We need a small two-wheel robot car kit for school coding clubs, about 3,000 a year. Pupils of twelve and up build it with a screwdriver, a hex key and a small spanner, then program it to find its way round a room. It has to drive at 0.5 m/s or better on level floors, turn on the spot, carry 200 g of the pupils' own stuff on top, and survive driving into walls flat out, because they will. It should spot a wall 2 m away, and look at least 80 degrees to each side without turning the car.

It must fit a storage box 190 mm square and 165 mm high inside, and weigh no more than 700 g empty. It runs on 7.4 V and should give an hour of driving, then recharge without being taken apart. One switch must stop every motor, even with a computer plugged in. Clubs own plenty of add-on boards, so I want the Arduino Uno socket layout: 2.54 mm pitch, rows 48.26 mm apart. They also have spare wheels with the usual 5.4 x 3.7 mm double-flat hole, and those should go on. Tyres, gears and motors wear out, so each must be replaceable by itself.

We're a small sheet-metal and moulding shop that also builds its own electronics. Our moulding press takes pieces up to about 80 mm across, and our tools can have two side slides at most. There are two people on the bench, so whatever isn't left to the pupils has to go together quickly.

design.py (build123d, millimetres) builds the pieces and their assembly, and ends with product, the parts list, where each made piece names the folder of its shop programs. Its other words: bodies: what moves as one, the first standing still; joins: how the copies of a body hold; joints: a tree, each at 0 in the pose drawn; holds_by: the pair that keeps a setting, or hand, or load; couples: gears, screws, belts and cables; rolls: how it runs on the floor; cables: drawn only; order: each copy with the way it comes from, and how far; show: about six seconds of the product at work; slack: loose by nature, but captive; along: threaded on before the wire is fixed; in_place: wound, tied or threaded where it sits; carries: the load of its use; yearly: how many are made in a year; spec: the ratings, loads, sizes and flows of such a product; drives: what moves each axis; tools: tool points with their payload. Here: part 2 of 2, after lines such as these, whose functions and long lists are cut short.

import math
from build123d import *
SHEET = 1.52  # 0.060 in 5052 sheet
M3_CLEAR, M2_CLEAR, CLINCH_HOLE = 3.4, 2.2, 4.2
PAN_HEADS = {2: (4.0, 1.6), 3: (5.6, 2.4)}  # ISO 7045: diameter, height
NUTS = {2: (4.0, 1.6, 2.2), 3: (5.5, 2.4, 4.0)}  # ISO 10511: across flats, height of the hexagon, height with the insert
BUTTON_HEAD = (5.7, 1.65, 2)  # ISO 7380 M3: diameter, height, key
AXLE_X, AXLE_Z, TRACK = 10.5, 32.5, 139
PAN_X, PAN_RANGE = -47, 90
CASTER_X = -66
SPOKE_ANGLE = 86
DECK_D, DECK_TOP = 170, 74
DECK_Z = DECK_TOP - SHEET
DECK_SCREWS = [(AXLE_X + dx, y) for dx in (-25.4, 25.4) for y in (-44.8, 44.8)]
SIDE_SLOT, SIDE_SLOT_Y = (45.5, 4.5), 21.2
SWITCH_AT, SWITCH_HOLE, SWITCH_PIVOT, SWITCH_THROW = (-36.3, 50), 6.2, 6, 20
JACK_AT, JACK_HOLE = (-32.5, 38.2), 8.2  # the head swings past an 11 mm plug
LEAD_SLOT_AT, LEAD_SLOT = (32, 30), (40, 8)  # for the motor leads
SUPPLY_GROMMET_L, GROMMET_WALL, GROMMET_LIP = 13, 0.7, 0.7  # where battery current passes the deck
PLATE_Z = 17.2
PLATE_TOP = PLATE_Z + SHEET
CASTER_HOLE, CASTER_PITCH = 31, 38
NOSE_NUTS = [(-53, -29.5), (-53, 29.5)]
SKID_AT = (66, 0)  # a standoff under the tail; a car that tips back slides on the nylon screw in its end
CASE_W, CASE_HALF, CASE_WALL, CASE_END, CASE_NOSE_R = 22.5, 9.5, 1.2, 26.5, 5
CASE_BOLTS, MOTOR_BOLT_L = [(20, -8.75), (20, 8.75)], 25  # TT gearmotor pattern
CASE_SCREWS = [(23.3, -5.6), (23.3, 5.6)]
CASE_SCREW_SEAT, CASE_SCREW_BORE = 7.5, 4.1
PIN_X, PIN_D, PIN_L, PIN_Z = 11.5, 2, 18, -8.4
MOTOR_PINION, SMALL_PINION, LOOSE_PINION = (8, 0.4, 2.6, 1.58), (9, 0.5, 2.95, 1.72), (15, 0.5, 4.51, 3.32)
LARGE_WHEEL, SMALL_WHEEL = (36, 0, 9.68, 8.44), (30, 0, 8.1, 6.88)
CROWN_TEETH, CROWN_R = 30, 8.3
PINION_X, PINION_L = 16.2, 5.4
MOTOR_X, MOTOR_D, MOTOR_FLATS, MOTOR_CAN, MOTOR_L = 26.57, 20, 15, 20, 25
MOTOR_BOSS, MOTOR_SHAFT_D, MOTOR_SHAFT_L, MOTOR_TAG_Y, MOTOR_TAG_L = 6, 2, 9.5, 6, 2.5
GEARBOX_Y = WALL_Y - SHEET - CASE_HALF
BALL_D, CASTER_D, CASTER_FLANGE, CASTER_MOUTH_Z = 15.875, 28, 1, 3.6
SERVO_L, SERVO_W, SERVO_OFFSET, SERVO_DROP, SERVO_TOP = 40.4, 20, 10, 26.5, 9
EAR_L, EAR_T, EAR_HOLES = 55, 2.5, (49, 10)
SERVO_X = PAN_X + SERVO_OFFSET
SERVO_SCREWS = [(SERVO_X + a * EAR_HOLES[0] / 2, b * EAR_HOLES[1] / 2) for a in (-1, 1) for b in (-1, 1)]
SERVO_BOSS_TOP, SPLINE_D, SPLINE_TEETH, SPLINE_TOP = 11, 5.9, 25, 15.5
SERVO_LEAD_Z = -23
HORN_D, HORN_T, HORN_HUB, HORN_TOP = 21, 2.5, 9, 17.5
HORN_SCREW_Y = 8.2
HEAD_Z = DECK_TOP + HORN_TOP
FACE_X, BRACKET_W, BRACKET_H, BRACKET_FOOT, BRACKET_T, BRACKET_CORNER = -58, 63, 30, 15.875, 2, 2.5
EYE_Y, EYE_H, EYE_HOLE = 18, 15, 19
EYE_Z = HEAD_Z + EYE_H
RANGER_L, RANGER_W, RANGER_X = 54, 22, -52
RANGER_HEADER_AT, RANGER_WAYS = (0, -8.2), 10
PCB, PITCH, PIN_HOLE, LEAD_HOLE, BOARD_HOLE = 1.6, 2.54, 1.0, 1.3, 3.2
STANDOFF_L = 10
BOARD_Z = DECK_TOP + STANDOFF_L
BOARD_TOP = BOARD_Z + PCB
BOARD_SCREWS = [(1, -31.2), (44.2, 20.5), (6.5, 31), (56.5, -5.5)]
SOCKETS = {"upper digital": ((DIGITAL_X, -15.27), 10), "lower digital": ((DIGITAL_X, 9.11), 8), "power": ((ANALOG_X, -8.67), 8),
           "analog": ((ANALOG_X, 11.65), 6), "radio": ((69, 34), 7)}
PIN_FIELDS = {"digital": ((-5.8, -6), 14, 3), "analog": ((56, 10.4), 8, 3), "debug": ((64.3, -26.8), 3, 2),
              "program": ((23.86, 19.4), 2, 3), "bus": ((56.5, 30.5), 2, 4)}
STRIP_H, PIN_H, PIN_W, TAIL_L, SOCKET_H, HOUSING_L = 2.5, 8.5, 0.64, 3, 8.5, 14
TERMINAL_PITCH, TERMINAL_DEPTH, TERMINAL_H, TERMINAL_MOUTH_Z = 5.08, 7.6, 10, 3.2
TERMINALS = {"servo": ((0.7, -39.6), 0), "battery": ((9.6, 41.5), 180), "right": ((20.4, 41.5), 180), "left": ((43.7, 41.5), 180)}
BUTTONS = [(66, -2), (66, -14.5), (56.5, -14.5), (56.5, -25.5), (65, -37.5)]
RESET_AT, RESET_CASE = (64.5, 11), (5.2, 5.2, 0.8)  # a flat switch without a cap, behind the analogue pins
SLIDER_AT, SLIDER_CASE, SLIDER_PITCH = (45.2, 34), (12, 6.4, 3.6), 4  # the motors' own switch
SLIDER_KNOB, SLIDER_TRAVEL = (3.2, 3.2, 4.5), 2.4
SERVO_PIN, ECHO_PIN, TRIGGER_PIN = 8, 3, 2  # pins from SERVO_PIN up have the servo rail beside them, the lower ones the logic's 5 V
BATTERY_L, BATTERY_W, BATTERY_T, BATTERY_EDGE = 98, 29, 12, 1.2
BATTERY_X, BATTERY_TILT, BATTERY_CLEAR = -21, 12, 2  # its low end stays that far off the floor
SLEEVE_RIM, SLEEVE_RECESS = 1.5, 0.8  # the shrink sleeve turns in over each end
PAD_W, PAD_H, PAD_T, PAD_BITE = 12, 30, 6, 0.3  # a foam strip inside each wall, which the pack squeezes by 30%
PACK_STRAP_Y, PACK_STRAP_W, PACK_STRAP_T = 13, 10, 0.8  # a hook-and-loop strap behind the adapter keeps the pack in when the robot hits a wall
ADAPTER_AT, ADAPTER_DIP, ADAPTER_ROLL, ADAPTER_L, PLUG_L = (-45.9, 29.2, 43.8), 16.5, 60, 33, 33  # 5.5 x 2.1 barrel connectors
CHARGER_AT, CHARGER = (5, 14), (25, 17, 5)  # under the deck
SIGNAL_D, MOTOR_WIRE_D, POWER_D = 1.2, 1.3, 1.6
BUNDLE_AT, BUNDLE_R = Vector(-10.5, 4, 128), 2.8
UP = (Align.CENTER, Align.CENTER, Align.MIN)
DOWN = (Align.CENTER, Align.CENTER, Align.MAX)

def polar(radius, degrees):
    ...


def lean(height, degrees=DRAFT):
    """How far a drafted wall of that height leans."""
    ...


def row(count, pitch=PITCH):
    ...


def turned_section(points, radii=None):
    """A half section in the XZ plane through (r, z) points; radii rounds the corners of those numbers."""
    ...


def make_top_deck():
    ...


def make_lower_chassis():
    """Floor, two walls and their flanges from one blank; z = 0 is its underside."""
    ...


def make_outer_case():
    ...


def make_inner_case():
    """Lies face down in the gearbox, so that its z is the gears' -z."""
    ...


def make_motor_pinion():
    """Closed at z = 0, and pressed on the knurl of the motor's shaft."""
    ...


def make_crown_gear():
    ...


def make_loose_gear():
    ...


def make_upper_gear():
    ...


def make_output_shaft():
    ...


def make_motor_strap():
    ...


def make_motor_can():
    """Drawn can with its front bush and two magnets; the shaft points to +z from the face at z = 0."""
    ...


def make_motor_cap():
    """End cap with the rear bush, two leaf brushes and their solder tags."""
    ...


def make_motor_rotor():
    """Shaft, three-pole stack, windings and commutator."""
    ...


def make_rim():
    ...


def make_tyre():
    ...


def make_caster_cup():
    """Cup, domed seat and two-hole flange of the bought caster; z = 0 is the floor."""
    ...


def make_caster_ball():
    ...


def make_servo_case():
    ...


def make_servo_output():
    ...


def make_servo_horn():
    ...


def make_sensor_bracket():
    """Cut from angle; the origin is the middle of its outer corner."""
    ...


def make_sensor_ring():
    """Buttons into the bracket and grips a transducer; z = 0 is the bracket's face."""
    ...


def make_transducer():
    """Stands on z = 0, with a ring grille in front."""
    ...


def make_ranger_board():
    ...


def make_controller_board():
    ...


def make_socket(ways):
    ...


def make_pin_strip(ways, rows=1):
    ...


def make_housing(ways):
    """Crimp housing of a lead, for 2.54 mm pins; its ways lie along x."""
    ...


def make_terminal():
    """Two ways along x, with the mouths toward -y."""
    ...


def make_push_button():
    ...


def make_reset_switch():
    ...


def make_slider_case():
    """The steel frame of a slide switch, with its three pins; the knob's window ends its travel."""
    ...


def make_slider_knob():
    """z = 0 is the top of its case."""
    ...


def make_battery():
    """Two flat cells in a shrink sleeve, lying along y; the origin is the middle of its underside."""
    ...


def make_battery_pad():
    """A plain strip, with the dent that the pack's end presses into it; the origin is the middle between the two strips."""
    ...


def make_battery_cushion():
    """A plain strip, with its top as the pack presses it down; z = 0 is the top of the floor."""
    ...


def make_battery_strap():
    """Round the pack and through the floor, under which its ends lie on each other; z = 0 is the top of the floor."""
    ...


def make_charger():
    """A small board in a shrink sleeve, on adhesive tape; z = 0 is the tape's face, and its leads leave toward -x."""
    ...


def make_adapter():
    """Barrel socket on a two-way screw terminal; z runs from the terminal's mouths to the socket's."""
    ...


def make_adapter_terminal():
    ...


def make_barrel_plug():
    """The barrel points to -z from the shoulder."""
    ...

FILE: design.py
def make_switch_body():
    """z = 0 is the shoulder under the deck; three lugs along x."""
    with BuildPart() as body:
        Box(13, 8, 10, align=DOWN)
        Cylinder(3, 8.5, align=UP)
        with Locations((0, 0, -10)):
            with GridLocations(4.7, 0, 3, 1):
                Box(0.8, 2, 4, align=DOWN)
        with Locations((0, 0, SWITCH_PIVOT)):
            Sphere(2.05, mode=Mode.SUBTRACT)
            Cone(1.15, 1.75, 2.5, align=UP, mode=Mode.SUBTRACT)
    return body.part


def make_switch_lever():
    with BuildPart() as lever:
        Sphere(2)
        Cone(1, 1.35, 9.2, align=UP)
        fillet(lever.edges().group_by(Axis.Z)[-1], 1.1)
    return lever.part


def make_charging_socket():
    """For a 5.5 x 2.1 barrel plug; z = 0 is the shoulder under the deck."""
    with BuildPart() as socket:
        Cylinder(5.2, 9, align=DOWN)
        Cylinder(4, 5, align=UP)
        with Locations((0, 0, 5)):
            Hole(2.9, 10)
        with Locations((0, 0, -5)):
            Cylinder(1, 8, align=UP)
        with Locations((0, 0, -9)):
            with GridLocations(6, 0, 2, 1):
                Box(0.5, 2.4, 4, align=DOWN)
    return socket.part


def make_grommet(length, width):
    """Lines a slot of that size; z = 0 is the middle of the sheet."""
    with BuildPart() as grommet:
        with BuildSketch():
            SlotOverall(length + 2 * GROMMET_LIP, width + 2 * GROMMET_LIP)
        extrude(amount=SHEET / 2 + GROMMET_WALL, both=True)
        with BuildSketch():
            SlotOverall(length + 4 * GROMMET_LIP, width + 4 * GROMMET_LIP)
            SlotOverall(length + 0.08, width + 0.08, mode=Mode.SUBTRACT)
        extrude(amount=SHEET / 2, both=True, mode=Mode.SUBTRACT)
        with BuildSketch():
            SlotOverall(length - 2 * GROMMET_WALL, width - 2 * GROMMET_WALL)
        extrude(amount=2 * SHEET, both=True, mode=Mode.SUBTRACT)
    return grommet.part


def make_twist_tie():
    radius, wire = BUNDLE_R + SIGNAL_D / 2 + 0.75, 0.7
    knot, kink = Vector(*polar(radius + 0.4, -100), 0.4), Vector(3, -8.5, 11.5)
    with BuildPart() as tie:
        Torus(radius, wire)
        for start, end in ((knot, kink), (kink, (9, -13, 12.5)), (knot, (5, -8.5, 7.5))):  # its two loose ends
            run = Vector(end) - start
            with Locations(Plane(start, z_dir=run)):
                Cylinder(wire - 0.2, run.length, align=UP)
        with Locations(knot, kink):
            Box(1.5, 1.5, 1.5)
    return tie.part


# ======================================================================== standard fasteners
def pan_screw(d, length, head_d, head_h, point):
    with BuildPart() as screw:
        revolve(turned_section([(0, -length), (d / 2 - point[0], -length), (d / 2, point[1] - length), (d / 2, 0), (head_d / 2, 0),
                                (head_d / 2, head_h), (0, head_h)], {5: head_h * 0.6}), Axis.Z)
        with BuildSketch(Plane.XY.offset(head_h)):
            Rectangle(d, d / 4)
            Rectangle(d / 4, d)
        extrude(amount=-head_h * 0.6, mode=Mode.SUBTRACT)
    return screw.part


def make_screw(d, length):
    return pan_screw(d, length, *PAN_HEADS[d], (0.12 * d, 0.12 * d))


def make_case_screw():
    return pan_screw(2, 12, 3.8, 1.66, (0.8, 1.6))


def make_hexagon(d, flats, height):
    """A nut or a standoff on z = 0."""
    corner = flats / math.sqrt(3)
    edge = (corner - flats / 2) * 0.6
    with BuildPart() as nut:
        with BuildSketch():
            RegularPolygon(flats / 2, 6, major_radius=False)
        extrude(amount=height)
        revolve(turned_section([(d / 2, 0), (flats / 2 - 0.1, 0), (corner + 0.1, edge), (corner + 0.1, height - edge), (flats / 2 - 0.1, height), (d / 2, height)]),
                Axis.Z, mode=Mode.INTERSECT)
    return nut.part


def make_lock_nut(d):
    flats, hexagon, height = NUTS[d]
    with BuildPart() as nut:
        add(make_hexagon(d, flats, hexagon))
        with Locations((0, 0, hexagon)):
            Cone(flats / 2 - 0.15, flats * 0.4, height - hexagon, align=UP)
        Hole(d / 2)
    return nut.part


def make_motor_bolt():
    """Its low head lies behind the wheel."""
    head_d, head_h, key = BUTTON_HEAD
    with BuildPart() as bolt:
        with BuildSketch(Plane.XZ):
            with BuildLine():
                Polyline((1.3, head_h), (0, head_h), (0, -MOTOR_BOLT_L), (1.15, -MOTOR_BOLT_L), (1.5, 0.35 - MOTOR_BOLT_L), (1.5, 0), (head_d / 2, 0), (head_d / 2, 0.35))
                RadiusArc((head_d / 2, 0.35), (1.3, head_h), -3)
            make_face()
        revolve(axis=Axis.Z)
        with BuildSketch(Plane.XY.offset(head_h)):
            RegularPolygon(key / 2, 6, major_radius=False)
        extrude(amount=-1.1, mode=Mode.SUBTRACT)
    return bolt.part


def make_clinch_nut():
    with BuildPart() as nut:
        Cylinder(3.15, 1.5, align=UP)
        Cylinder(CLINCH_HOLE / 2, 0.9, align=DOWN)
        Hole(1.5)
    return nut.part


def make_gear_pin():
    with BuildPart() as pin:
        Cylinder(PIN_D / 2, PIN_L, align=UP)
        chamfer(pin.edges().filter_by(GeomType.CIRCLE), 0.2)
    return pin.part


# ======================================================================== places
FLIP = Rot(180, 0, 0)
SIDES = {"left": -1, "right": 1}
GEARBOXES = [Pos(AXLE_X, side * GEARBOX_Y, AXLE_Z) * Rot(-90 * side, 0, 0) for side in SIDES.values()]
WHEELS = [box * Pos(0, 0, TRACK / 2 - GEARBOX_Y) * Rot(0, 0, SPOKE_ANGLE) for box in GEARBOXES]
ALONG_MOTOR = Plane(origin=(0, 0, 0), x_dir=(0, 1, 0), z_dir=(-1, 0, 0)).location
MOTORS = [box * Pos(MOTOR_X, 0, 0) * ALONG_MOTOR for box in GEARBOXES]


def meshed(angle, teeth, other_teeth, toward):
    """The angle of a gear that lies toward that side of one standing at angle."""
    return toward + 180 + 180 / other_teeth - (angle - toward) * teeth / other_teeth


UPPER_ANGLE = meshed(SPOKE_ANGLE, LARGE_WHEEL[0], SMALL_PINION[0], 0)
LOOSE_ANGLE = meshed(UPPER_ANGLE, SMALL_WHEEL[0], LOOSE_PINION[0], 180)
CROWN_ANGLE = meshed(LOOSE_ANGLE, LARGE_WHEEL[0], SMALL_PINION[0], 0)
ROTOR_ANGLE = 180 / MOTOR_PINION[0] + CROWN_ANGLE * CROWN_TEETH / MOTOR_PINION[0]

SERVO_PLACE = Pos(PAN_X, 0, DECK_TOP)
RANGER_PLACE = Plane(origin=(RANGER_X, 0, EYE_Z), x_dir=(0, 1, 0), z_dir=(1, 0, 0)).location
RANGER_HEADER = RANGER_PLACE * Pos(*RANGER_HEADER_AT, PCB)
EYES = [Plane(origin=(FACE_X, y, EYE_Z), x_dir=(0, 1, 0), z_dir=(-1, 0, 0)).location for y in (-EYE_Y, EYE_Y)]
BATTERY_RISE = BATTERY_EDGE + (Rot(BATTERY_TILT, 0, 0) * Pos(0, BATTERY_L / 2 - BATTERY_EDGE, BATTERY_T / 2 - BATTERY_EDGE)).position.Z
BATTERY_Z = PLATE_TOP + BATTERY_CLEAR + BATTERY_RISE  # of its middle
PACK_HEIGHT = BATTERY_T / math.cos(math.radians(BATTERY_TILT))
PACK_UNDERSIDE = BATTERY_Z - PACK_HEIGHT / 2 - lean(PACK_STRAP_Y, BATTERY_TILT) - PLATE_TOP  # above the floor, at the strap
BATTERY_PLACE = Pos(BATTERY_X, 0, BATTERY_Z) * Rot(-BATTERY_TILT, 0, 0) * Pos(0, 0, -BATTERY_T / 2)
PADS = [Pos(BATTERY_X + (BATTERY_W - PAD_W) / 2 - BATTERY_EDGE, 0, BATTERY_Z) * Rot(90 - 90 * side, 0, 0) for side in SIDES.values()]
ADAPTER_PLACE = Pos(*ADAPTER_AT) * Rot(90 + ADAPTER_DIP, 0, 0) * Rot(0, 0, ADAPTER_ROLL)
PLUG_PLACE = ADAPTER_PLACE * Pos(0, 0, ADAPTER_L)


def on_board(at, turn=0):
    return Pos(*at, BOARD_TOP) * Rot(0, 0, turn)


def strip_at(field, k):
    (x, y), _, rows = PIN_FIELDS[field]
    return on_board((x + row(rows)[k], y))


def digital_pin(number, k):
    """The foot of a housing on that digital pin; k: 0 ground, 1 supply, 2 signal."""
    return strip_at("digital", k) * Pos(0, -row(PIN_FIELDS["digital"][1])[number], STRIP_H)


# the four jumpers: supply, ground, echo and trigger
RANGER_ENDS = [RANGER_HEADER * Pos(row(RANGER_WAYS)[k], 0, STRIP_H) for k in (0, 1, 3, 5)]
CONTROLLER_ENDS = [digital_pin(ECHO_PIN, 1), digital_pin(ECHO_PIN, 0), digital_pin(ECHO_PIN, 2), digital_pin(TRIGGER_PIN, 2)]

if __name__ == "__main__":
    outer_case, inner_case, strap, pin, case_screw = make_outer_case(), make_inner_case(), make_motor_strap(), make_gear_pin(), make_case_screw()
    pinion, crown, loose, upper, shaft = make_motor_pinion(), make_crown_gear(), make_loose_gear(), make_upper_gear(), make_output_shaft()
    can, cap, rotor, rim, tyre = make_motor_can(), make_motor_cap(), make_motor_rotor(), make_rim(), make_tyre()
    m3x6, m3x8, m3x10, m2x8, motor_bolt = make_screw(3, 6), make_screw(3, 8), make_screw(3, 10), make_screw(2, 8), make_motor_bolt()
    m3_nut, m2_nut, clinch_nut, standoff = make_lock_nut(3), make_lock_nut(2), make_clinch_nut(), make_hexagon(3, 4.7, STANDOFF_L)
    ring, transducer, housing, terminal, button = make_sensor_ring(), make_transducer(), make_housing(1), make_terminal(), make_push_button()
    digital_strip, analog_strip, six_pins = make_pin_strip(14), make_pin_strip(8), make_pin_strip(3, 2)
    pad = make_battery_pad()
    caster_screws = [(CASTER_X, y) for y in row(2, CASTER_PITCH)]
    horn_screws = [(PAN_X, y) for y in row(2, 2 * HORN_SCREW_Y)]
    assembly = Compound(children=[
        Pos(0, 0, PLATE_Z) * make_lower_chassis(),  # Lower chassis-1
        Pos(0, 0, DECK_Z) * make_top_deck(),  # Top deck-1
        *[Pos(*at, DECK_Z - SHEET) * FLIP * clinch_nut for at in DECK_SCREWS],  # Clinch nut
        *[Pos(*at, PLATE_TOP) * clinch_nut for at in NOSE_NUTS],  # Clinch nut
        *[Pos(*at, DECK_TOP) * m3x6 for at in DECK_SCREWS],  # Deck screw
        Pos(*LEAD_SLOT_AT, DECK_Z + SHEET / 2) * make_grommet(*LEAD_SLOT),  # Motor lead grommet-1
        Pos(SERVO_X + (SIDE_SLOT[0] - SUPPLY_GROMMET_L) / 2, SIDE_SLOT_Y, DECK_Z + SHEET / 2) * make_grommet(SUPPLY_GROMMET_L, SIDE_SLOT[1]),  # Supply lead grommet-1
        *[box * outer_case for box in GEARBOXES],  # Outer case
        *[box * FLIP * inner_case for box in GEARBOXES],  # Inner case
        *[box * Pos(PIN_X, 0, PIN_Z) * pin for box in GEARBOXES],  # Gear pin
        *[box * Pos(PIN_X, 0, 0) * Rot(0, 0, CROWN_ANGLE) * crown for box in GEARBOXES],  # Crown gear
        *[box * Rot(0, 0, LOOSE_ANGLE) * loose for box in GEARBOXES],  # Loose gear
        *[box * Pos(PIN_X, 0, 0) * Rot(0, 0, UPPER_ANGLE) * upper for box in GEARBOXES],  # Upper gear
        *[box * Rot(0, 0, SPOKE_ANGLE) * shaft for box in GEARBOXES],  # Output shaft
        *[box * Pos(PINION_X, 0, 0) * Rot(0, 90, 0) * Rot(0, 0, ROTOR_ANGLE) * pinion for box in GEARBOXES],  # Motor pinion
        *[place * can for place in MOTORS],  # Motor can
        *[place * cap for place in MOTORS],  # Motor cap
        *[place * rotor for place in MOTORS],  # Motor rotor
        *[box * strap for box in GEARBOXES],  # Motor strap
        *[box * Pos(*at, CASE_SCREW_SEAT) * case_screw for box in GEARBOXES for at in CASE_SCREWS],  # Case screw
        *[box * Pos(*at, CASE_HALF + SHEET) * motor_bolt for box in GEARBOXES for at in CASE_BOLTS],  # Motor bolt
        *[box * Pos(*at, -CASE_HALF) * FLIP * Rot(0, 0, 30) * m3_nut for box in GEARBOXES for at in CASE_BOLTS],  # Motor nut
        *[place * rim for place in WHEELS],  # Rim
        *[place * tyre for place in WHEELS],  # Tyre
        Pos(CASTER_X, 0, 0) * make_caster_cup(),  # Caster cup-1
        Pos(CASTER_X, 0, BALL_D / 2) * make_caster_ball(),  # Caster ball-1
        *[Pos(*at, PLATE_TOP) * m3x8 for at in caster_screws],  # Caster screw
        *[Pos(*at, PLATE_Z - CASTER_FLANGE) * FLIP * m3_nut for at in caster_screws],  # Caster nut
        Pos(BATTERY_X, PACK_STRAP_Y, PLATE_TOP) * make_battery_cushion(),  # Battery cushion-1
        *[place * pad for place in PADS],  # Battery pad
        BATTERY_PLACE * make_battery(),  # Battery-1
        Pos(BATTERY_X, PACK_STRAP_Y, PLATE_TOP) * make_battery_strap(),  # Battery strap-1
        ADAPTER_PLACE * make_adapter(),  # Adapter-1
        ADAPTER_PLACE * make_adapter_terminal(),  # Adapter terminal-1
        PLUG_PLACE * make_barrel_plug(),  # Barrel plug-1
        Pos(*SWITCH_AT, DECK_Z) * make_switch_body(),  # Switch body-1
        Pos(*SWITCH_AT, DECK_Z + SWITCH_PIVOT) * Rot(0, SWITCH_THROW / 2, 0) * make_switch_lever(),  # Switch lever-1
        Pos(*SWITCH_AT, DECK_TOP) * make_hexagon(6, 8, 2),  # Switch nut-1
        Pos(*JACK_AT, DECK_Z) * make_charging_socket(),  # Charging socket-1
        Pos(*JACK_AT, DECK_TOP) * make_hexagon(8, 11, 2),  # Socket nut-1
        Pos(*CHARGER_AT, DECK_Z) * make_charger(),  # Charger-1
        SERVO_PLACE * make_servo_case(),  # Servo case-1
        SERVO_PLACE * make_servo_output(),  # Servo output-1
        *[Pos(*at, DECK_TOP + EAR_T) * m3x10 for at in SERVO_SCREWS],  # Servo screw
        *[Pos(*at, DECK_Z) * FLIP * Rot(0, 0, 30) * m3_nut for at in SERVO_SCREWS],  # Servo nut
        SERVO_PLACE * make_servo_horn(),  # Servo horn-1
        Pos(PAN_X, 0, HEAD_Z) * m3x6,  # Horn screw-1
        Pos(FACE_X, 0, HEAD_Z) * make_sensor_bracket(),  # Sensor bracket-1
        *[Pos(*at, HEAD_Z + BRACKET_T) * m2x8 for at in horn_screws],  # Bracket screw
        *[Pos(*at, HEAD_Z - HORN_T) * FLIP * m2_nut for at in horn_screws],  # Bracket nut
        *[eye * ring for eye in EYES],  # Sensor ring
        *[eye * Pos(0, 0, FACE_X - RANGER_X) * transducer for eye in EYES],  # Transducer
        RANGER_PLACE * make_ranger_board(),  # Ranger board-1
        RANGER_HEADER * Rot(0, 0, 90) * make_pin_strip(RANGER_WAYS),  # Ranger pins-1
        *[place * housing for place in RANGER_ENDS + CONTROLLER_ENDS],  # Jumper housing
        digital_pin(SERVO_PIN, 1) * make_housing(3),  # Servo plug-1
        Pos(BUNDLE_AT) * make_twist_tie(),  # Twist tie-1
        *[place * standoff for place in (*[Pos(*at, DECK_TOP) for at in BOARD_SCREWS], Pos(*SKID_AT, PLATE_Z - STANDOFF_L))],  # Standoff
        *[place * m3x6 for place in (*[Pos(*at, DECK_Z) * FLIP for at in BOARD_SCREWS], Pos(*SKID_AT, PLATE_TOP))],  # Standoff screw
        Pos(*SKID_AT, PLATE_Z - STANDOFF_L) * FLIP * make_screw(3, 5),  # Skid screw-1
        *[Pos(*at, BOARD_TOP) * m3x6 for at in BOARD_SCREWS],  # Board screw
        Pos(0, 0, BOARD_Z) * make_controller_board(),  # Controller board-1
        on_board(SOCKETS["upper digital"][0]) * make_socket(10),  # Upper digital socket-1
        on_board(SOCKETS["lower digital"][0]) * make_socket(8),  # Lower digital socket-1
        on_board(SOCKETS["power"][0]) * make_socket(8),  # Power socket-1
        on_board(SOCKETS["analog"][0]) * make_socket(6),  # Analog socket-1
        on_board(SOCKETS["radio"][0]) * make_socket(7),  # Radio socket-1
        strip_at("digital", 0) * digital_strip,  # Digital ground pins-1
        strip_at("digital", 1) * digital_strip,  # Digital supply pins-1
        strip_at("digital", 2) * digital_strip,  # Digital signal pins-1
        *[strip_at("analog", k) * analog_strip for k in range(3)],  # Analog pins
        *[on_board(PIN_FIELDS[name][0], turn) * six_pins for name, turn in (("program", 90), ("debug", 0))],  # Six-pin header
        on_board(PIN_FIELDS["bus"][0]) * make_pin_strip(2, 4),  # Bus pins-1
        *[on_board(*place) * terminal for place in TERMINALS.values()],  # Screw terminal
        *[on_board(at) * button for at in BUTTONS],  # Push button
        on_board(RESET_AT) * make_reset_switch(),  # Reset switch-1
        on_board(SLIDER_AT) * make_slider_case(),  # Motor switch case-1
        on_board(SLIDER_AT) * Pos(-SLIDER_TRAVEL / 2, 0, SLIDER_CASE[2]) * make_slider_knob(),  # Motor switch knob-1
    ])


# ======================================================================== wiring
def point(place, x=0.0, y=0.0, z=0.0):
    return (place * Pos(x, y, z)).position


def way(place, x=0.0, y=0.0, z=0.0):
    return point(place, x, y, z) - place.position


def wire(d, colour, *stations, first="frame", last="frame"):
    """A wire through (point, direction) stations; the first and the last lie on the bodies named."""
    owners = [first, *["frame"] * (len(stations) - 2), last]
    return {"d": d, "finish": f"{colour} plastic",
            "through": [[body, list(Vector(at)), list(Vector(to).normalized())] for body, (at, to) in zip(owners, stations)]}


RISE, FALL = (0, 0, 1), (0, 0, -1)


def tied_loop(angle, height, radius):
    """Up through the twist tie on that side, over the top, and down through it on the other."""
    out = Vector(*polar(1, angle), 0)
    crown = BUNDLE_AT + (0, 0, height - radius)
    return [(BUNDLE_AT + out * BUNDLE_R, RISE), (crown + out * radius, RISE), (crown + (0, 0, radius), -out),
            (crown - out * radius, FALL), (BUNDLE_AT - out * BUNDLE_R, FALL)]


def into_housing(place):
    return point(place, z=HOUSING_L - 2), -way(place, z=1)


def jumper(k, colour, sag, angle, height):
    start = (point(RANGER_ENDS[k], z=HOUSING_L - 2), (1, 0, 0))
    return wire(SIGNAL_D, colour, start, *sag, *tied_loop(angle, height, 5.5), into_housing(CONTROLLER_ENDS[k]), first="head")


def servo_wire(k, colour, angle, height):
    """One core of the servo's lead; k as for the digital pins."""
    step = (k - 1) * (SIGNAL_D + 0.05)
    outlet = point(SERVO_PLACE, SERVO_OFFSET - SERVO_L / 2 - 0.25, step, SERVO_LEAD_Z)
    return wire(SIGNAL_D, colour, (outlet, (-1, 0, 0)), ((-63.5 - step, -6.5, 48.5), (0, -1, -0.25)), ((-55, -16 - step, 48.5), (1, -0.5, 0.3)),
                ((-32, -SIDE_SLOT_Y - step, 59), (1, 0, 0.45)), ((-18 - step, -SIDE_SLOT_Y - step, DECK_TOP), (0.15, 0, 1)),
                ((-13 - step, -11 - step, 97), (0.05, 0.4, 1)), *tied_loop(angle, height, 4.2), into_housing(digital_pin(SERVO_PIN, k)))


def into_terminal(name, pole):
    """Pole -1 is the terminal's front way, and 1 its rear one."""
    x, y = TERMINALS[name][0]
    return (x + pole * TERMINAL_PITCH / 2, y + 0.3, BOARD_TOP + TERMINAL_MOUTH_Z), (0, -1, 0)


def motor_wire(name, pole, colour):
    side, (mouth, _) = SIDES[name], into_terminal(name, pole)
    tag = Vector(AXLE_X + MOTOR_X + (MOTOR_CAN + MOTOR_L) / 2, side * (GEARBOX_Y - MOTOR_FLATS / 2 - MOTOR_TAG_L), AXLE_Z + pole * MOTOR_TAG_Y)
    x, slot_y = mouth[0], LEAD_SLOT_AT[1]
    return wire(MOTOR_WIRE_D, colour, (tag, (0, -side, 0)), (tag + (-8, -side * 12, 5), (-1, -side * 0.5, 0.7)),
                ((x + 3, 17 + 5 * side, 59), (-0.4, 0.5, 1)),
                ((x, slot_y, DECK_TOP - 1), (0, 0.6, 1)), ((x, 48, DECK_TOP + 4), (0, 1, 0)), ((x, 54, BOARD_Z - 0.5), RISE),
                ((x, 48, mouth[2]), (0, -1, 0)), into_terminal(name, pole))


def battery_wire(pole, colour):
    start = point(BATTERY_PLACE, -10 + pole * 1.2, SLEEVE_RECESS - BATTERY_L / 2, 3.5)
    return wire(POWER_D, colour, (start, way(BATTERY_PLACE, y=-1)), ((-31 + 1.2 * pole, -57 - pole, 37), (-0.2, 0, -1)),
                ((-39 + pole, -49, 29 - pole), (-0.6, 1, -0.2)), (point(PLUG_PLACE, pole * 0.85, 0, PLUG_L), -way(PLUG_PLACE, z=1)), last="supply plug")


def switch_lug(k):
    return Vector(SWITCH_AT[0] + 4.7 * k, SWITCH_AT[1], DECK_Z - 14)


def socket_lug(k):
    return Vector(JACK_AT[0] + 3 * k, JACK_AT[1], DECK_Z - 13)


def from_charger(k):
    """Its leads: -1 ground, 0 input, 1 output."""
    return (CHARGER_AT[0] - CHARGER[0] / 2, CHARGER_AT[1] + 3 * k, DECK_Z - CHARGER[2] / 2), (-1, 0, -0.3)


def from_adapter(pole):
    return point(ADAPTER_PLACE, pole * TERMINAL_PITCH / 2, 0, 3), -way(ADAPTER_PLACE, z=1)


def up_to_controller(pole):
    """From under the deck, through the right-hand slot, to the battery terminal."""
    mouth = into_terminal("battery", pole)[0]
    return [((-20 + 1.5 * pole, SIDE_SLOT_Y, DECK_TOP - 1), RISE), ((-17 + 2 * pole, 36, 85 + pole), (0.15, 1, 0.15)),
            ((-3, 54.5 + 2 * pole, 87.5 + pole), (1, 0.3, 0)), ((mouth[0], 48, mouth[2]), (0, -1, 0)), into_terminal("battery", pole)]


# ======================================================================== product
def copies(name, *numbers):
    return [f"{name}-{n}" for n in numbers]


def made(name, material, finish):
    return {name: {"folder": name.lower().replace(" ", "_"), "material": material, "finish": finish}}


def unit(name, finish, material, grams, **more):
    return {"bought": name, "finish": finish, "material": material, "grams": grams, **more}


def thread(male, d, pitch, start, end):
    return [{"male": male, "d": d, "pitch": pitch, "from": [0, 0, start], "to": [0, 0, end]}]


def put(names, direction, travel):
    return {"put": [names] if isinstance(names, str) else names, "from": list(direction), "travel": travel}


# each gear's body, its copy, where it turns, and its speed over that of the one before
TRAIN = [("wheel", "Output shaft", 0, 1), ("upper gear", "Upper gear", PIN_X, -LARGE_WHEEL[0] / SMALL_PINION[0]),
         ("loose gear", "Loose gear", 0, -SMALL_WHEEL[0] / LOOSE_PINION[0]), ("crown gear", "Crown gear", PIN_X, -LARGE_WHEEL[0] / SMALL_PINION[0]),
         ("rotor", "Motor pinion", MOTOR_X, CROWN_TEETH / MOTOR_PINION[0])]
bodies, joints, couples, joins, drives, gearmotors = {"frame": []}, [], [], [], [], []
for n, (name, box) in enumerate(zip(SIDES, GEARBOXES), 1):
    outward, rearward = way(box, z=1), way(box, x=1)
    for k, (body, piece, x, ratio) in enumerate(TRAIN):
        bodies[f"{name} {body}"] = [f"{piece}-{n}"]
        joints.append({"name": f"{name} {body}", "type": "hinge", "on": "frame", "moves": f"{name} {body}", "at": list(point(box, x)),
                       "axis": list(rearward if body == "rotor" else outward)})
        if k:
            couples.append({"follows": f"{name} {body}", "drive": f"{name} {TRAIN[k - 1][0]}", "ratio": ratio, "between": [f"{piece}-{n}", f"{TRAIN[k - 1][1]}-{n}"]})
    bodies[f"{name} wheel"] += [f"Rim-{n}", f"Tyre-{n}"]
    bodies[f"{name} rotor"] += [f"Motor rotor-{n}"]
    joins += [[f"Motor pinion-{n}", f"Motor rotor-{n}", "press"], [f"Rim-{n}", f"Output shaft-{n}", "press"],
              [f"Tyre-{n}", f"Rim-{n}", "press"], [f"Motor strap-{n}", f"Outer case-{n}", "snap"], [f"Motor strap-{n}", f"Inner case-{n}", "snap"]]
    drives.append({"joint": f"{name} wheel", "by": [f"Motor can-{n}", f"Motor rotor-{n}"], "rated": 0.08, "peak": 0.19, "speed": 1200, "brake": False})
    gearmotors += [
        {"group": f"{name} motor", "steps": [{"put": [f"Motor can-{n}", f"Motor cap-{n}", f"Motor rotor-{n}"]}, put(f"Motor pinion-{n}", -rearward, 10)]},
        {"group": f"{name} gearmotor", "steps": [
            {"put": [f"Inner case-{n}"]},
            *[put(piece, outward, 40) for piece in (f"Gear pin-{n}", f"Crown gear-{n}", f"@{name} motor", f"Loose gear-{n}", f"Upper gear-{n}",
                                                    f"Output shaft-{n}", f"Outer case-{n}", copies("Case screw", 2 * n - 1, 2 * n))]]},
        put(f"@{name} gearmotor", -outward, 12), put(copies("Motor nut", 2 * n - 1, 2 * n), -outward, 8), put(copies("Motor bolt", 2 * n - 1, 2 * n), outward, 30),
        put(f"Motor strap-{n}", rearward, 30)]

FOUR = (1, 2, 3, 4)
BATTERY_PADS = copies("Battery pad", 1, 2)
BATTERY_SEATS = ["Battery cushion-1", *BATTERY_PADS]
GROMMETS = ["Motor lead grommet-1", "Supply lead grommet-1"]
BOARD_PARTS = [*(f"{name} socket-1" for name in ("Upper digital", "Lower digital", "Power", "Analog", "Radio")),
               *(f"Digital {name} pins-1" for name in ("ground", "supply", "signal")), *copies("Analog pins", 1, 2, 3), *copies("Six-pin header", 1, 2),
               "Bus pins-1", *copies("Screw terminal", *FOUR), *copies("Push button", *range(1, len(BUTTONS) + 1)), "Reset switch-1"]
bodies["head"] = ["Servo output-1", "Servo horn-1", "Horn screw-1", "Sensor bracket-1", "Ranger board-1", "Ranger pins-1", *copies("Jumper housing", *FOUR),
                  *(copy for name in ("Bracket screw", "Bracket nut", "Sensor ring", "Transducer") for copy in copies(name, 1, 2))]
bodies["supply plug"] = ["Adapter-1", "Adapter terminal-1", "Barrel plug-1"]
bodies["caster ball"], bodies["switch lever"], bodies["motor switch knob"] = ["Caster ball-1"], ["Switch lever-1"], ["Motor switch knob-1"]

MOTOR = "130-size brushed DC motor 6 V, 24000 rpm, 1.2 A stalled, knurled shaft"
SERVO = "standard hobby servo 4.8 to 6 V, 0.35 N m, 180 degrees"
CASTER = "ball caster 15.9 mm with two-hole flange"
SWITCH = "miniature toggle switch SPDT 6 A"
SLIDER = "slide switch SPDT 3 A, for circuit boards"
ADAPTER = "barrel socket 5.5 x 2.1 to screw terminal adapter 5 A"
BLACK, GREEN, RED, BLUE, YELLOW = "#141416 plastic", "#3f9a2e plastic", "#e0141e plastic", "#0a50d2 plastic", "#e8e414 plastic"

product = {
    "name": "Two-wheel round robot car kit",
    "yearly": 3000,
    "pieces": {
        **made("Top deck", "aluminium 5052-H32", "#26262b anodised aluminium"),
        **made("Lower chassis", "aluminium 5052-H32", "#26262b anodised aluminium"),
        **made("Sensor bracket", "aluminium 6063-T6", "#ff7a30 anodised aluminium"),
        **made("Outer case", "ABS", "#f5c80a plastic"),
        **made("Inner case", "ABS", "#f5c80a plastic"),
        **made("Motor pinion", "PA6", "white plastic"),
        **made("Crown gear", "acetal (POM)", "white plastic"),
        **made("Loose gear", "acetal (POM)", "white plastic"),
        **made("Upper gear", "acetal (POM)", "white plastic"),
        **made("Output shaft", "PA6-GF30", "white plastic"),
        **made("Motor strap", "PP", "clear"),
        **made("Rim", "ABS", YELLOW),
        **made("Tyre", "rubber NR", "black rubber"),
        **made("Sensor ring", "rubber EPDM", "black rubber"),
        **made("Controller board", "FR4", "white plastic"),
        **made("Ranger board", "FR4", BLACK),
        "Motor can": unit(MOTOR, "zinc steel", "steel", 10),
        "Motor cap": unit(MOTOR, BLACK, "PA6", 1.5),
        "Motor rotor": unit(MOTOR, "copper", "steel", 6.5),
        "Servo case": unit(SERVO, BLACK, "ABS", 43),
        "Servo output": unit(SERVO, "brass", "brass", 2, threads=thread(False, 3, 0.5, SPLINE_TOP, SPLINE_TOP - 6)),
        "Servo horn": unit("round servo horn 21 mm, 25 teeth", BLACK, "PA6", 1.2),
        "Caster cup": unit(CASTER, "zinc steel", "steel", 21),
        "Caster ball": unit(CASTER, "chrome", "steel", 16.4),
        "Battery": unit("lithium polymer pack 7.4 V 1500 mAh with protection circuit, which balances its cells and reads its thermistor", "#e08a10 plastic", "PVC", 78),
        "Battery pad": unit("self-adhesive EPDM foam strip 12 x 6, 30 long", "black rubber", "foam", 0.3),
        "Battery cushion": unit("self-adhesive EPDM foam strip 12 x 12, 28 long", "black rubber", "foam", 0.6),
        "Battery strap": unit("hook-and-loop strap 10 x 150", BLACK, "PA6", 0.6, flexible=True),
        "Charger": unit("two-cell lithium charger module, 9 to 15 V in, 8.4 V 1 A out, with fuse and blocking diode, sleeved", BLACK, "PVC", 4),
        "Motor lead grommet": unit("oval grommet for a 40 x 8 slot in 1.5 sheet", "black rubber", "rubber EPDM", 0.3),
        "Supply lead grommet": unit("oval grommet for a 13 x 4.5 slot in 1.5 sheet", "black rubber", "rubber EPDM", 0.1),
        "Twist tie": unit("twist tie 80 mm", BLACK, "PVC", 0.2, flexible=True),
        "Adapter": unit(ADAPTER, BLACK, "PVC", 4),
        "Adapter terminal": unit(ADAPTER, "#5fb884 plastic", "PA6", 1.5),
        "Barrel plug": unit("barrel plug 5.5 x 2.1, 5 A", "#2a2a2e plastic", "PVC", 4),
        "Switch body": unit(SWITCH, "nickel", "brass", 3.5, threads=thread(True, 6, 0.75, 8.5, 0)),
        "Switch lever": unit(SWITCH, "chrome", "brass", 0.7),
        "Switch nut": unit("panel nut M6 x 0.75", "nickel", "brass", 0.5, threads=thread(False, 6, 0.75, 0, 2)),
        "Charging socket": unit("panel socket 5.5 x 2.1, 3 A", "nickel", "brass", 3.5, threads=thread(True, 8, 0.75, 5, 0)),

        "Socket nut": unit("panel nut M8 x 0.75", "nickel", "brass", 0.9, threads=thread(False, 8, 0.75, 0, 2)),
        "Transducer": unit("ultrasonic transducer 40 kHz, 16 mm", "#26262a plastic", "ABS", 2),
        "Ranger pins": unit("pin header 1 x 10, 2.54 mm", BLACK, "PBT", 0.7),
        "Jumper housing": unit("crimp housing 1 way, 2.54 mm", BLACK, "PBT", 0.15),
        "Servo plug": unit("servo plug 3 way, 2.54 mm", BLACK, "PBT", 0.4),
        "Upper digital socket": unit("socket header 1 x 10, 2.54 mm", GREEN, "PBT", 0.9),
        "Lower digital socket": unit("socket header 1 x 8, 2.54 mm, green", GREEN, "PBT", 0.7),
        "Power socket": unit("socket header 1 x 8, 2.54 mm, red", RED, "PBT", 0.7),
        "Analog socket": unit("socket header 1 x 6, 2.54 mm", BLUE, "PBT", 0.5),
        "Radio socket": unit("socket header 1 x 7, 2.54 mm", "#26262e plastic", "PBT", 0.6),
        "Digital ground pins": unit("pin header 1 x 14, 2.54 mm, black", BLACK, "PBT", 0.9),
        "Digital supply pins": unit("pin header 1 x 14, 2.54 mm, red", RED, "PBT", 0.9),
        "Digital signal pins": unit("pin header 1 x 14, 2.54 mm, green", GREEN, "PBT", 0.9),
        "Analog pins": unit("pin header 1 x 8, 2.54 mm", "nickel", "PBT", 0.5),
        "Six-pin header": unit("pin header 2 x 3, 2.54 mm", "nickel", "PBT", 0.4),
        "Bus pins": unit("pin header 2 x 4, 2.54 mm", "nickel", "PBT", 0.5),
        "Screw terminal": unit("screw terminal 2 way, 5.08 mm, 10 A", "#7cc07a plastic", "PA6", 1.8),
        "Push button": unit("tactile button 6 x 6 with round cap", BLACK, "PBT", 0.4),
        "Reset switch": unit("tactile switch 5.2 x 5.2 x 1.5, surface mount", "nickel", "steel", 0.1),
        "Motor switch case": unit(SLIDER, "nickel", "steel", 0.9),
        "Motor switch knob": unit(SLIDER, BLACK, "PA6", 0.2),
        "Standoff": unit("hexagon standoff M3 x 10, tapped through", "brass", "brass", 1.1, threads=thread(False, 3, 0.5, 0, STANDOFF_L)),
        "Skid screw": unit("nylon pan-head screw M3 x 5", BLACK, "PA6", 0.1, threads=thread(True, 3, 0.5, -5, 0)),
        "Gear pin": {"bought": "ISO2338 2x18"},
        "Case screw": {"bought": "TAPPING 2x12"},
        "Clinch nut": {"bought": "CLINCH M3", "finish": "blackened steel"},
        "Motor bolt": {"bought": "ISO7380 M3x25"},
        "Servo screw": {"bought": "ISO7045 M3x10"},
        "Caster screw": {"bought": "ISO7045 M3x8"},
        "Bracket screw": {"bought": "ISO7045 M2x8"},
        "Bracket nut": {"bought": "ISO10511 M2"},
        # These go into metal threads with a drop of thread locker
        **{f"{name} screw": {"bought": "ISO7045 M3x6"} for name in ("Deck", "Horn", "Standoff", "Board")},
        **{f"{name} nut": {"bought": "ISO10511 M3"} for name in ("Motor", "Caster", "Servo")},
    },
    "bodies": bodies,
    "joins": [
        *joins,
        *[[nut, "Lower chassis-1", "press"] for nut in copies("Clinch nut", *FOUR, 5, 6)],
        *[[foam, "Lower chassis-1", "glue"] for foam in BATTERY_SEATS], ["Charger-1", "Top deck-1", "glue"],
        # The pack lies in the dents of both pads and is strapped down on its cushion; the strap opens under the floor, and the pack pulls out forward
        *[["Battery-1", foam, "rests"] for foam in BATTERY_SEATS],
        *[["Battery strap-1", held, "tie"] for held in ("Battery-1", "Lower chassis-1")],
        # The adapter is sold with its terminal soldered in
        ["Adapter terminal-1", "Adapter-1", "press"],
        *[[part, "Controller board-1", "solder"] for part in (*BOARD_PARTS, "Motor switch case-1")],
        *[[part, "Ranger board-1", "solder"] for part in ("Ranger pins-1", *copies("Transducer", 1, 2))],
        *[[f"Sensor ring-{n}", f"Transducer-{n}", "press"] for n in (1, 2)],
        # Rings and grommets are buttoned in, and held by a rubber lip on each side of the metal
        *[[ring, "Sensor bracket-1", "press"] for ring in copies("Sensor ring", 1, 2)],
        *[[grommet, "Top deck-1", "press"] for grommet in GROMMETS],
        # Plugs hold by their spring contacts and pull off by hand
        ["Barrel plug-1", "Adapter-1", "press"],
        *[[housing, "Ranger pins-1", "press"] for housing in copies("Jumper housing", *FOUR)],
        *[[f"Jumper housing-{n}", f"Digital {name} pins-1", "press"] for n, name in zip((5, 6, 7, 8), ("supply", "ground", "signal", "signal"))],
        *[["Servo plug-1", f"Digital {name} pins-1", "press"] for name in ("ground", "supply", "signal")],
    ],
    "joints": [
        *joints,
        {"name": "pan", "type": "hinge", "on": "frame", "moves": "head", "at": [PAN_X, 0, HEAD_Z], "axis": [0, 0, 1], "range": [-PAN_RANGE, PAN_RANGE]},
        # The ball rolls every way; this is its turn in straight travel
        {"name": "caster", "type": "hinge", "on": "frame", "moves": "caster ball", "at": [CASTER_X, 0, BALL_D / 2], "axis": [0, 1, 0]},
        # Plug and adapter hang between the pack's leads and the switch's, which let them roll a little
        {"name": "supply plug", "type": "hinge", "on": "frame", "moves": "supply plug", "at": list(PLUG_PLACE.position), "axis": list(way(PLUG_PLACE, z=1)),
         "range": [-10, 10], "slack": True},
        {"name": "switch", "type": "hinge", "on": "frame", "moves": "switch lever", "at": [*SWITCH_AT, DECK_Z + SWITCH_PIVOT], "axis": [0, 1, 0], "range": [-SWITCH_THROW, 0],
         "holds_by": ["Switch lever-1", "Switch body-1"]},
        {"name": "motor switch", "type": "slide", "on": "frame", "moves": "motor switch knob", "at": [*SLIDER_AT, BOARD_TOP + SLIDER_CASE[2]], "axis": [1, 0, 0],
         "range": [0, SLIDER_TRAVEL], "holds_by": ["Motor switch knob-1", "Motor switch case-1"]},
    ],
    "couples": couples,
    "drives": [*drives, {"joint": "pan", "by": ["Servo case-1", "Servo output-1"], "rated": 0.12, "peak": 0.35, "speed": 330, "brake": False}],
    "tools": [{"on": "Top deck-1", "at": [0, 0, DECK_TOP], "payload_kg": 0.2}],
    "rolls": {"along": [-1, 0, 0], "wheels": [["left wheel", "Tyre-1"], ["right wheel", "Tyre-2"], ["caster", "Caster ball-1"]]},
    # Supply rails:
    #   7.4 V, 3.1 A with all drives stalled: pack with its protection circuit -> barrel plug -> adapter -> toggle switch -> battery terminal,
    #     in 22 AWG, then the controller's resettable fuse of 3 A, and a diode into each branch, which blocks swapped leads.
    #     The toggle switch is the stop: it takes the pack off every drive, and lays it on the charger.
    #   Charging, 8.4 V, 1 A: a 9 to 15 V adapter in the socket -> charger -> toggle switch. Without an adapter the socket's pin is dead.
    #   Motor rail, 6.5 V, 2.5 A: from the fuse through a 5 A silicon diode and the board's slide switch.
    #   5.3 V, 3 A: the controller's step-down converter, which feeds the next two rails through a diode each.
    #   Servo rail, 4.9 V, 1 A: digital pins 8 to 13. Its terminal for a second supply stays empty in this robot.
    #   Logic, 5 V, 0.2 A: processor, digital pins 0 to 7, analogue pins. USB feeds this rail alone, through a 0.5 A fuse, and reaches no drive.
    #   3.3 V, 30 mA: the controller's linear regulator, for its radio.
    # Loads:
    #   Left and right motor, 0.5 A at rated torque and 1.2 A stalled: an H-bridge each, of two IRFTS9342 and two Si3456DDV (5 A) on a UCC27524 gate driver,
    #     which brakes until the processor drives it; a resettable fuse that holds 0.5 A opens in a lasting stall; red and black 26 AWG leads.
    #     The wheels' speed is ramped at 2 m/s2, under the 3.2 at which the caster lifts.
    #   Pan servo, 0.8 A stalled, with its own potentiometer: digital pin 8, by its orange, red and brown lead.
    #   Ranger, 20 mA on the logic rail: supply, ground and echo on digital pin 3, trigger on pin 2, by four jumpers whose loop is the slack for panning.
    #   There are no brakes, wheel encoders or fans.
    "cables": [
        battery_wire(1, "#c01818"), battery_wire(-1, "black"),
        wire(POWER_D, "#c01818", from_adapter(-1), ((-45, 44, 47), (0.5, 1, 0.3)), (switch_lug(0), RISE), first="supply plug"),
        wire(POWER_D, "black", from_adapter(1), ((-42, 37.5, 52), (0.7, 0.3, 1)), (socket_lug(-1), (0.6, 0, 1)), first="supply plug"),
        wire(POWER_D, "#d81030", (switch_lug(-1), (-0.4, -1, 0)), ((-42, 32, 58), (0.3, -1, 0)), ((-30, SIDE_SLOT_Y + 1, 62), (1, -0.2, 0.5)), *up_to_controller(-1)),
        wire(POWER_D, "black", (socket_lug(-1), (0.3, -1, -0.2)), ((-26, 25, 59), (1, -0.5, 0.3)), *up_to_controller(1)),
        wire(MOTOR_WIRE_D, "black", from_charger(-1), ((-15, 15, 60), (-0.5, 0.6, -1)), ((-29, 30, 52), (-0.7, 0.7, 0)), (socket_lug(-1), (-0.2, 0.4, 1))),
        wire(MOTOR_WIRE_D, "#c01818", from_charger(0), ((-14.5, 18.5, 60), (-0.5, 0.6, -1)), ((-24, 31, 52.5), (-0.7, 0.7, 0)), (socket_lug(1), (-0.2, 0.4, 1))),
        wire(MOTOR_WIRE_D, "#f0a818", from_charger(1), ((-13.5, 23, 60), (-0.4, 0.8, -0.8)), ((-24, 41, 51.5), (-0.6, 0.8, 0)), (switch_lug(1), (-0.3, 0.3, 1))),
        *[motor_wire(name, pole, colour) for name in SIDES for pole, colour in ((1, "#c01818"), (-1, "black"))],
        jumper(0, "#12b0b0", [((-25, -8, 95.5), (1, 0.4, 0)), ((-17.5, -2.5, 106), (0.2, 0.3, 1))], 244, 19),
        jumper(1, "black", [((-26, -6.5, 105), (0.3, 0.3, 1)), ((-22, 0.5, 117), (0.6, 0.3, 0.8))], 218, 16.2),
        jumper(2, "#1060e0", [((-23, -1.5, 100.5), (1, 0.2, 0.4)), ((-14.5, 2.5, 112), (0.2, 0.1, 1))], 193, 14.8),
        jumper(3, "#1838c8", [((-28.5, 5, 104), (0, 0.6, 1)), ((-30, 9, 112.5), (0.3, 0, 1)), ((-20, 6.5, 119.5), (1, -0.2, 0.5))], 167, 20.4),
        servo_wire(0, "#3a2018", 90, 12), servo_wire(1, "#d02818", 116, 13.4), servo_wire(2, "#f0a818", 141, 17.6),
    ],
    "order": [
        {"put": ["Lower chassis-1"]},
        put(copies("Clinch nut", *FOUR), FALL, 5), put(copies("Clinch nut", 5, 6), RISE, 5),
        *gearmotors,
        put(["Caster cup-1", "Caster ball-1"], FALL, 10), put(copies("Caster screw", 1, 2), RISE, 10), put(copies("Caster nut", 1, 2), FALL, 6),
        put("Standoff screw-5", RISE, 10), put("Standoff-5", FALL, 8), put("Skid screw-1", FALL, 8),
        put("Battery cushion-1", RISE, 10), *[put(pad, (0, -side, 0), 10) for pad, side in zip(BATTERY_PADS, SIDES.values())], put("Battery-1", (-1, 0, 0), 80),
        {"put": ["Battery strap-1"], "in_place": "tied"},
        {"group": "supply plug", "steps": [{"put": ["Adapter-1", "Adapter terminal-1"]}, put("Barrel plug-1", way(PLUG_PLACE, z=1), 12)]},
        put("@supply plug", (-1, 0, 0), 50),
        {"group": "deck", "steps": [
            {"put": ["Top deck-1"]}, put(GROMMETS, RISE, 6),
            put(["Servo case-1", "Servo output-1"], RISE, 35), put(copies("Servo screw", *FOUR), RISE, 12), put(copies("Servo nut", *FOUR), FALL, 6),
            put(["Switch body-1", "Switch lever-1"], FALL, 22), put("Switch nut-1", RISE, 20),
            put("Charging socket-1", FALL, 8), put("Socket nut-1", RISE, 6), put("Charger-1", FALL, 6),
            put(copies("Standoff screw", *FOUR), FALL, 10), put(copies("Standoff", *FOUR), RISE, 8)]},
        put("@deck", RISE, 40), put(copies("Deck screw", *FOUR), RISE, 10),
        {"group": "controller", "steps": [{"put": ["Controller board-1"]}, *[put(part, RISE, 12) for part in BOARD_PARTS],
                                          put(["Motor switch case-1", "Motor switch knob-1"], RISE, 12)]},
        put("@controller", RISE, 20), put(copies("Board screw", *FOUR), RISE, 15),
        {"group": "bracket", "steps": [
            {"put": ["Sensor bracket-1"]}, put("Servo horn-1", FALL, 10), put(copies("Bracket screw", 1, 2), RISE, 12), put(copies("Bracket nut", 1, 2), FALL, 6),
            put(copies("Sensor ring", 1, 2), (-1, 0, 0), 8)]},
        put("@bracket", RISE, 15), put("Horn screw-1", RISE, 10),
        {"group": "ranger", "steps": [{"put": ["Ranger board-1"]}, put("Ranger pins-1", (1, 0, 0), 6), put(copies("Transducer", 1, 2), (-1, 0, 0), 6)]},
        put("@ranger", (1, 0, 0), 16),
        *[put(housing, (1, 0, 0), 10) for housing in copies("Jumper housing", *FOUR)],
        *[put(housing, RISE, 10) for housing in (*copies("Jumper housing", 5, 6, 7, 8), "Servo plug-1")],
        {"put": ["Twist tie-1"], "in_place": "tied"},
        *[step for n, (name, side) in enumerate(SIDES.items(), 1) for step in (
            {"group": f"{name} wheel", "steps": [{"put": [f"Rim-{n}"]}, put(f"Tyre-{n}", (0, side, 0), 30)]}, put(f"@{name} wheel", (0, side, 0), 15))],
    ],
    "show": [{"move": {"roll": 200}, "seconds": 1.6}, {"move": {"pan": 85}, "seconds": 0.7}, {"move": {"pan": -85}, "seconds": 1.2},
             {"move": {"pan": 0}, "seconds": 0.7}, {"move": {"roll": 0}, "seconds": 1.8}],
    "carries": [{"on": ["Top deck-1"], "newtons": 2}],
    "spec": {"size": [DECK_D, DECK_D, None], "volts": 7.4,
             "loads": [{"joint": f"{name} wheel", "newton_metres": 0.19} for name in SIDES],
             "grams": 620},
}
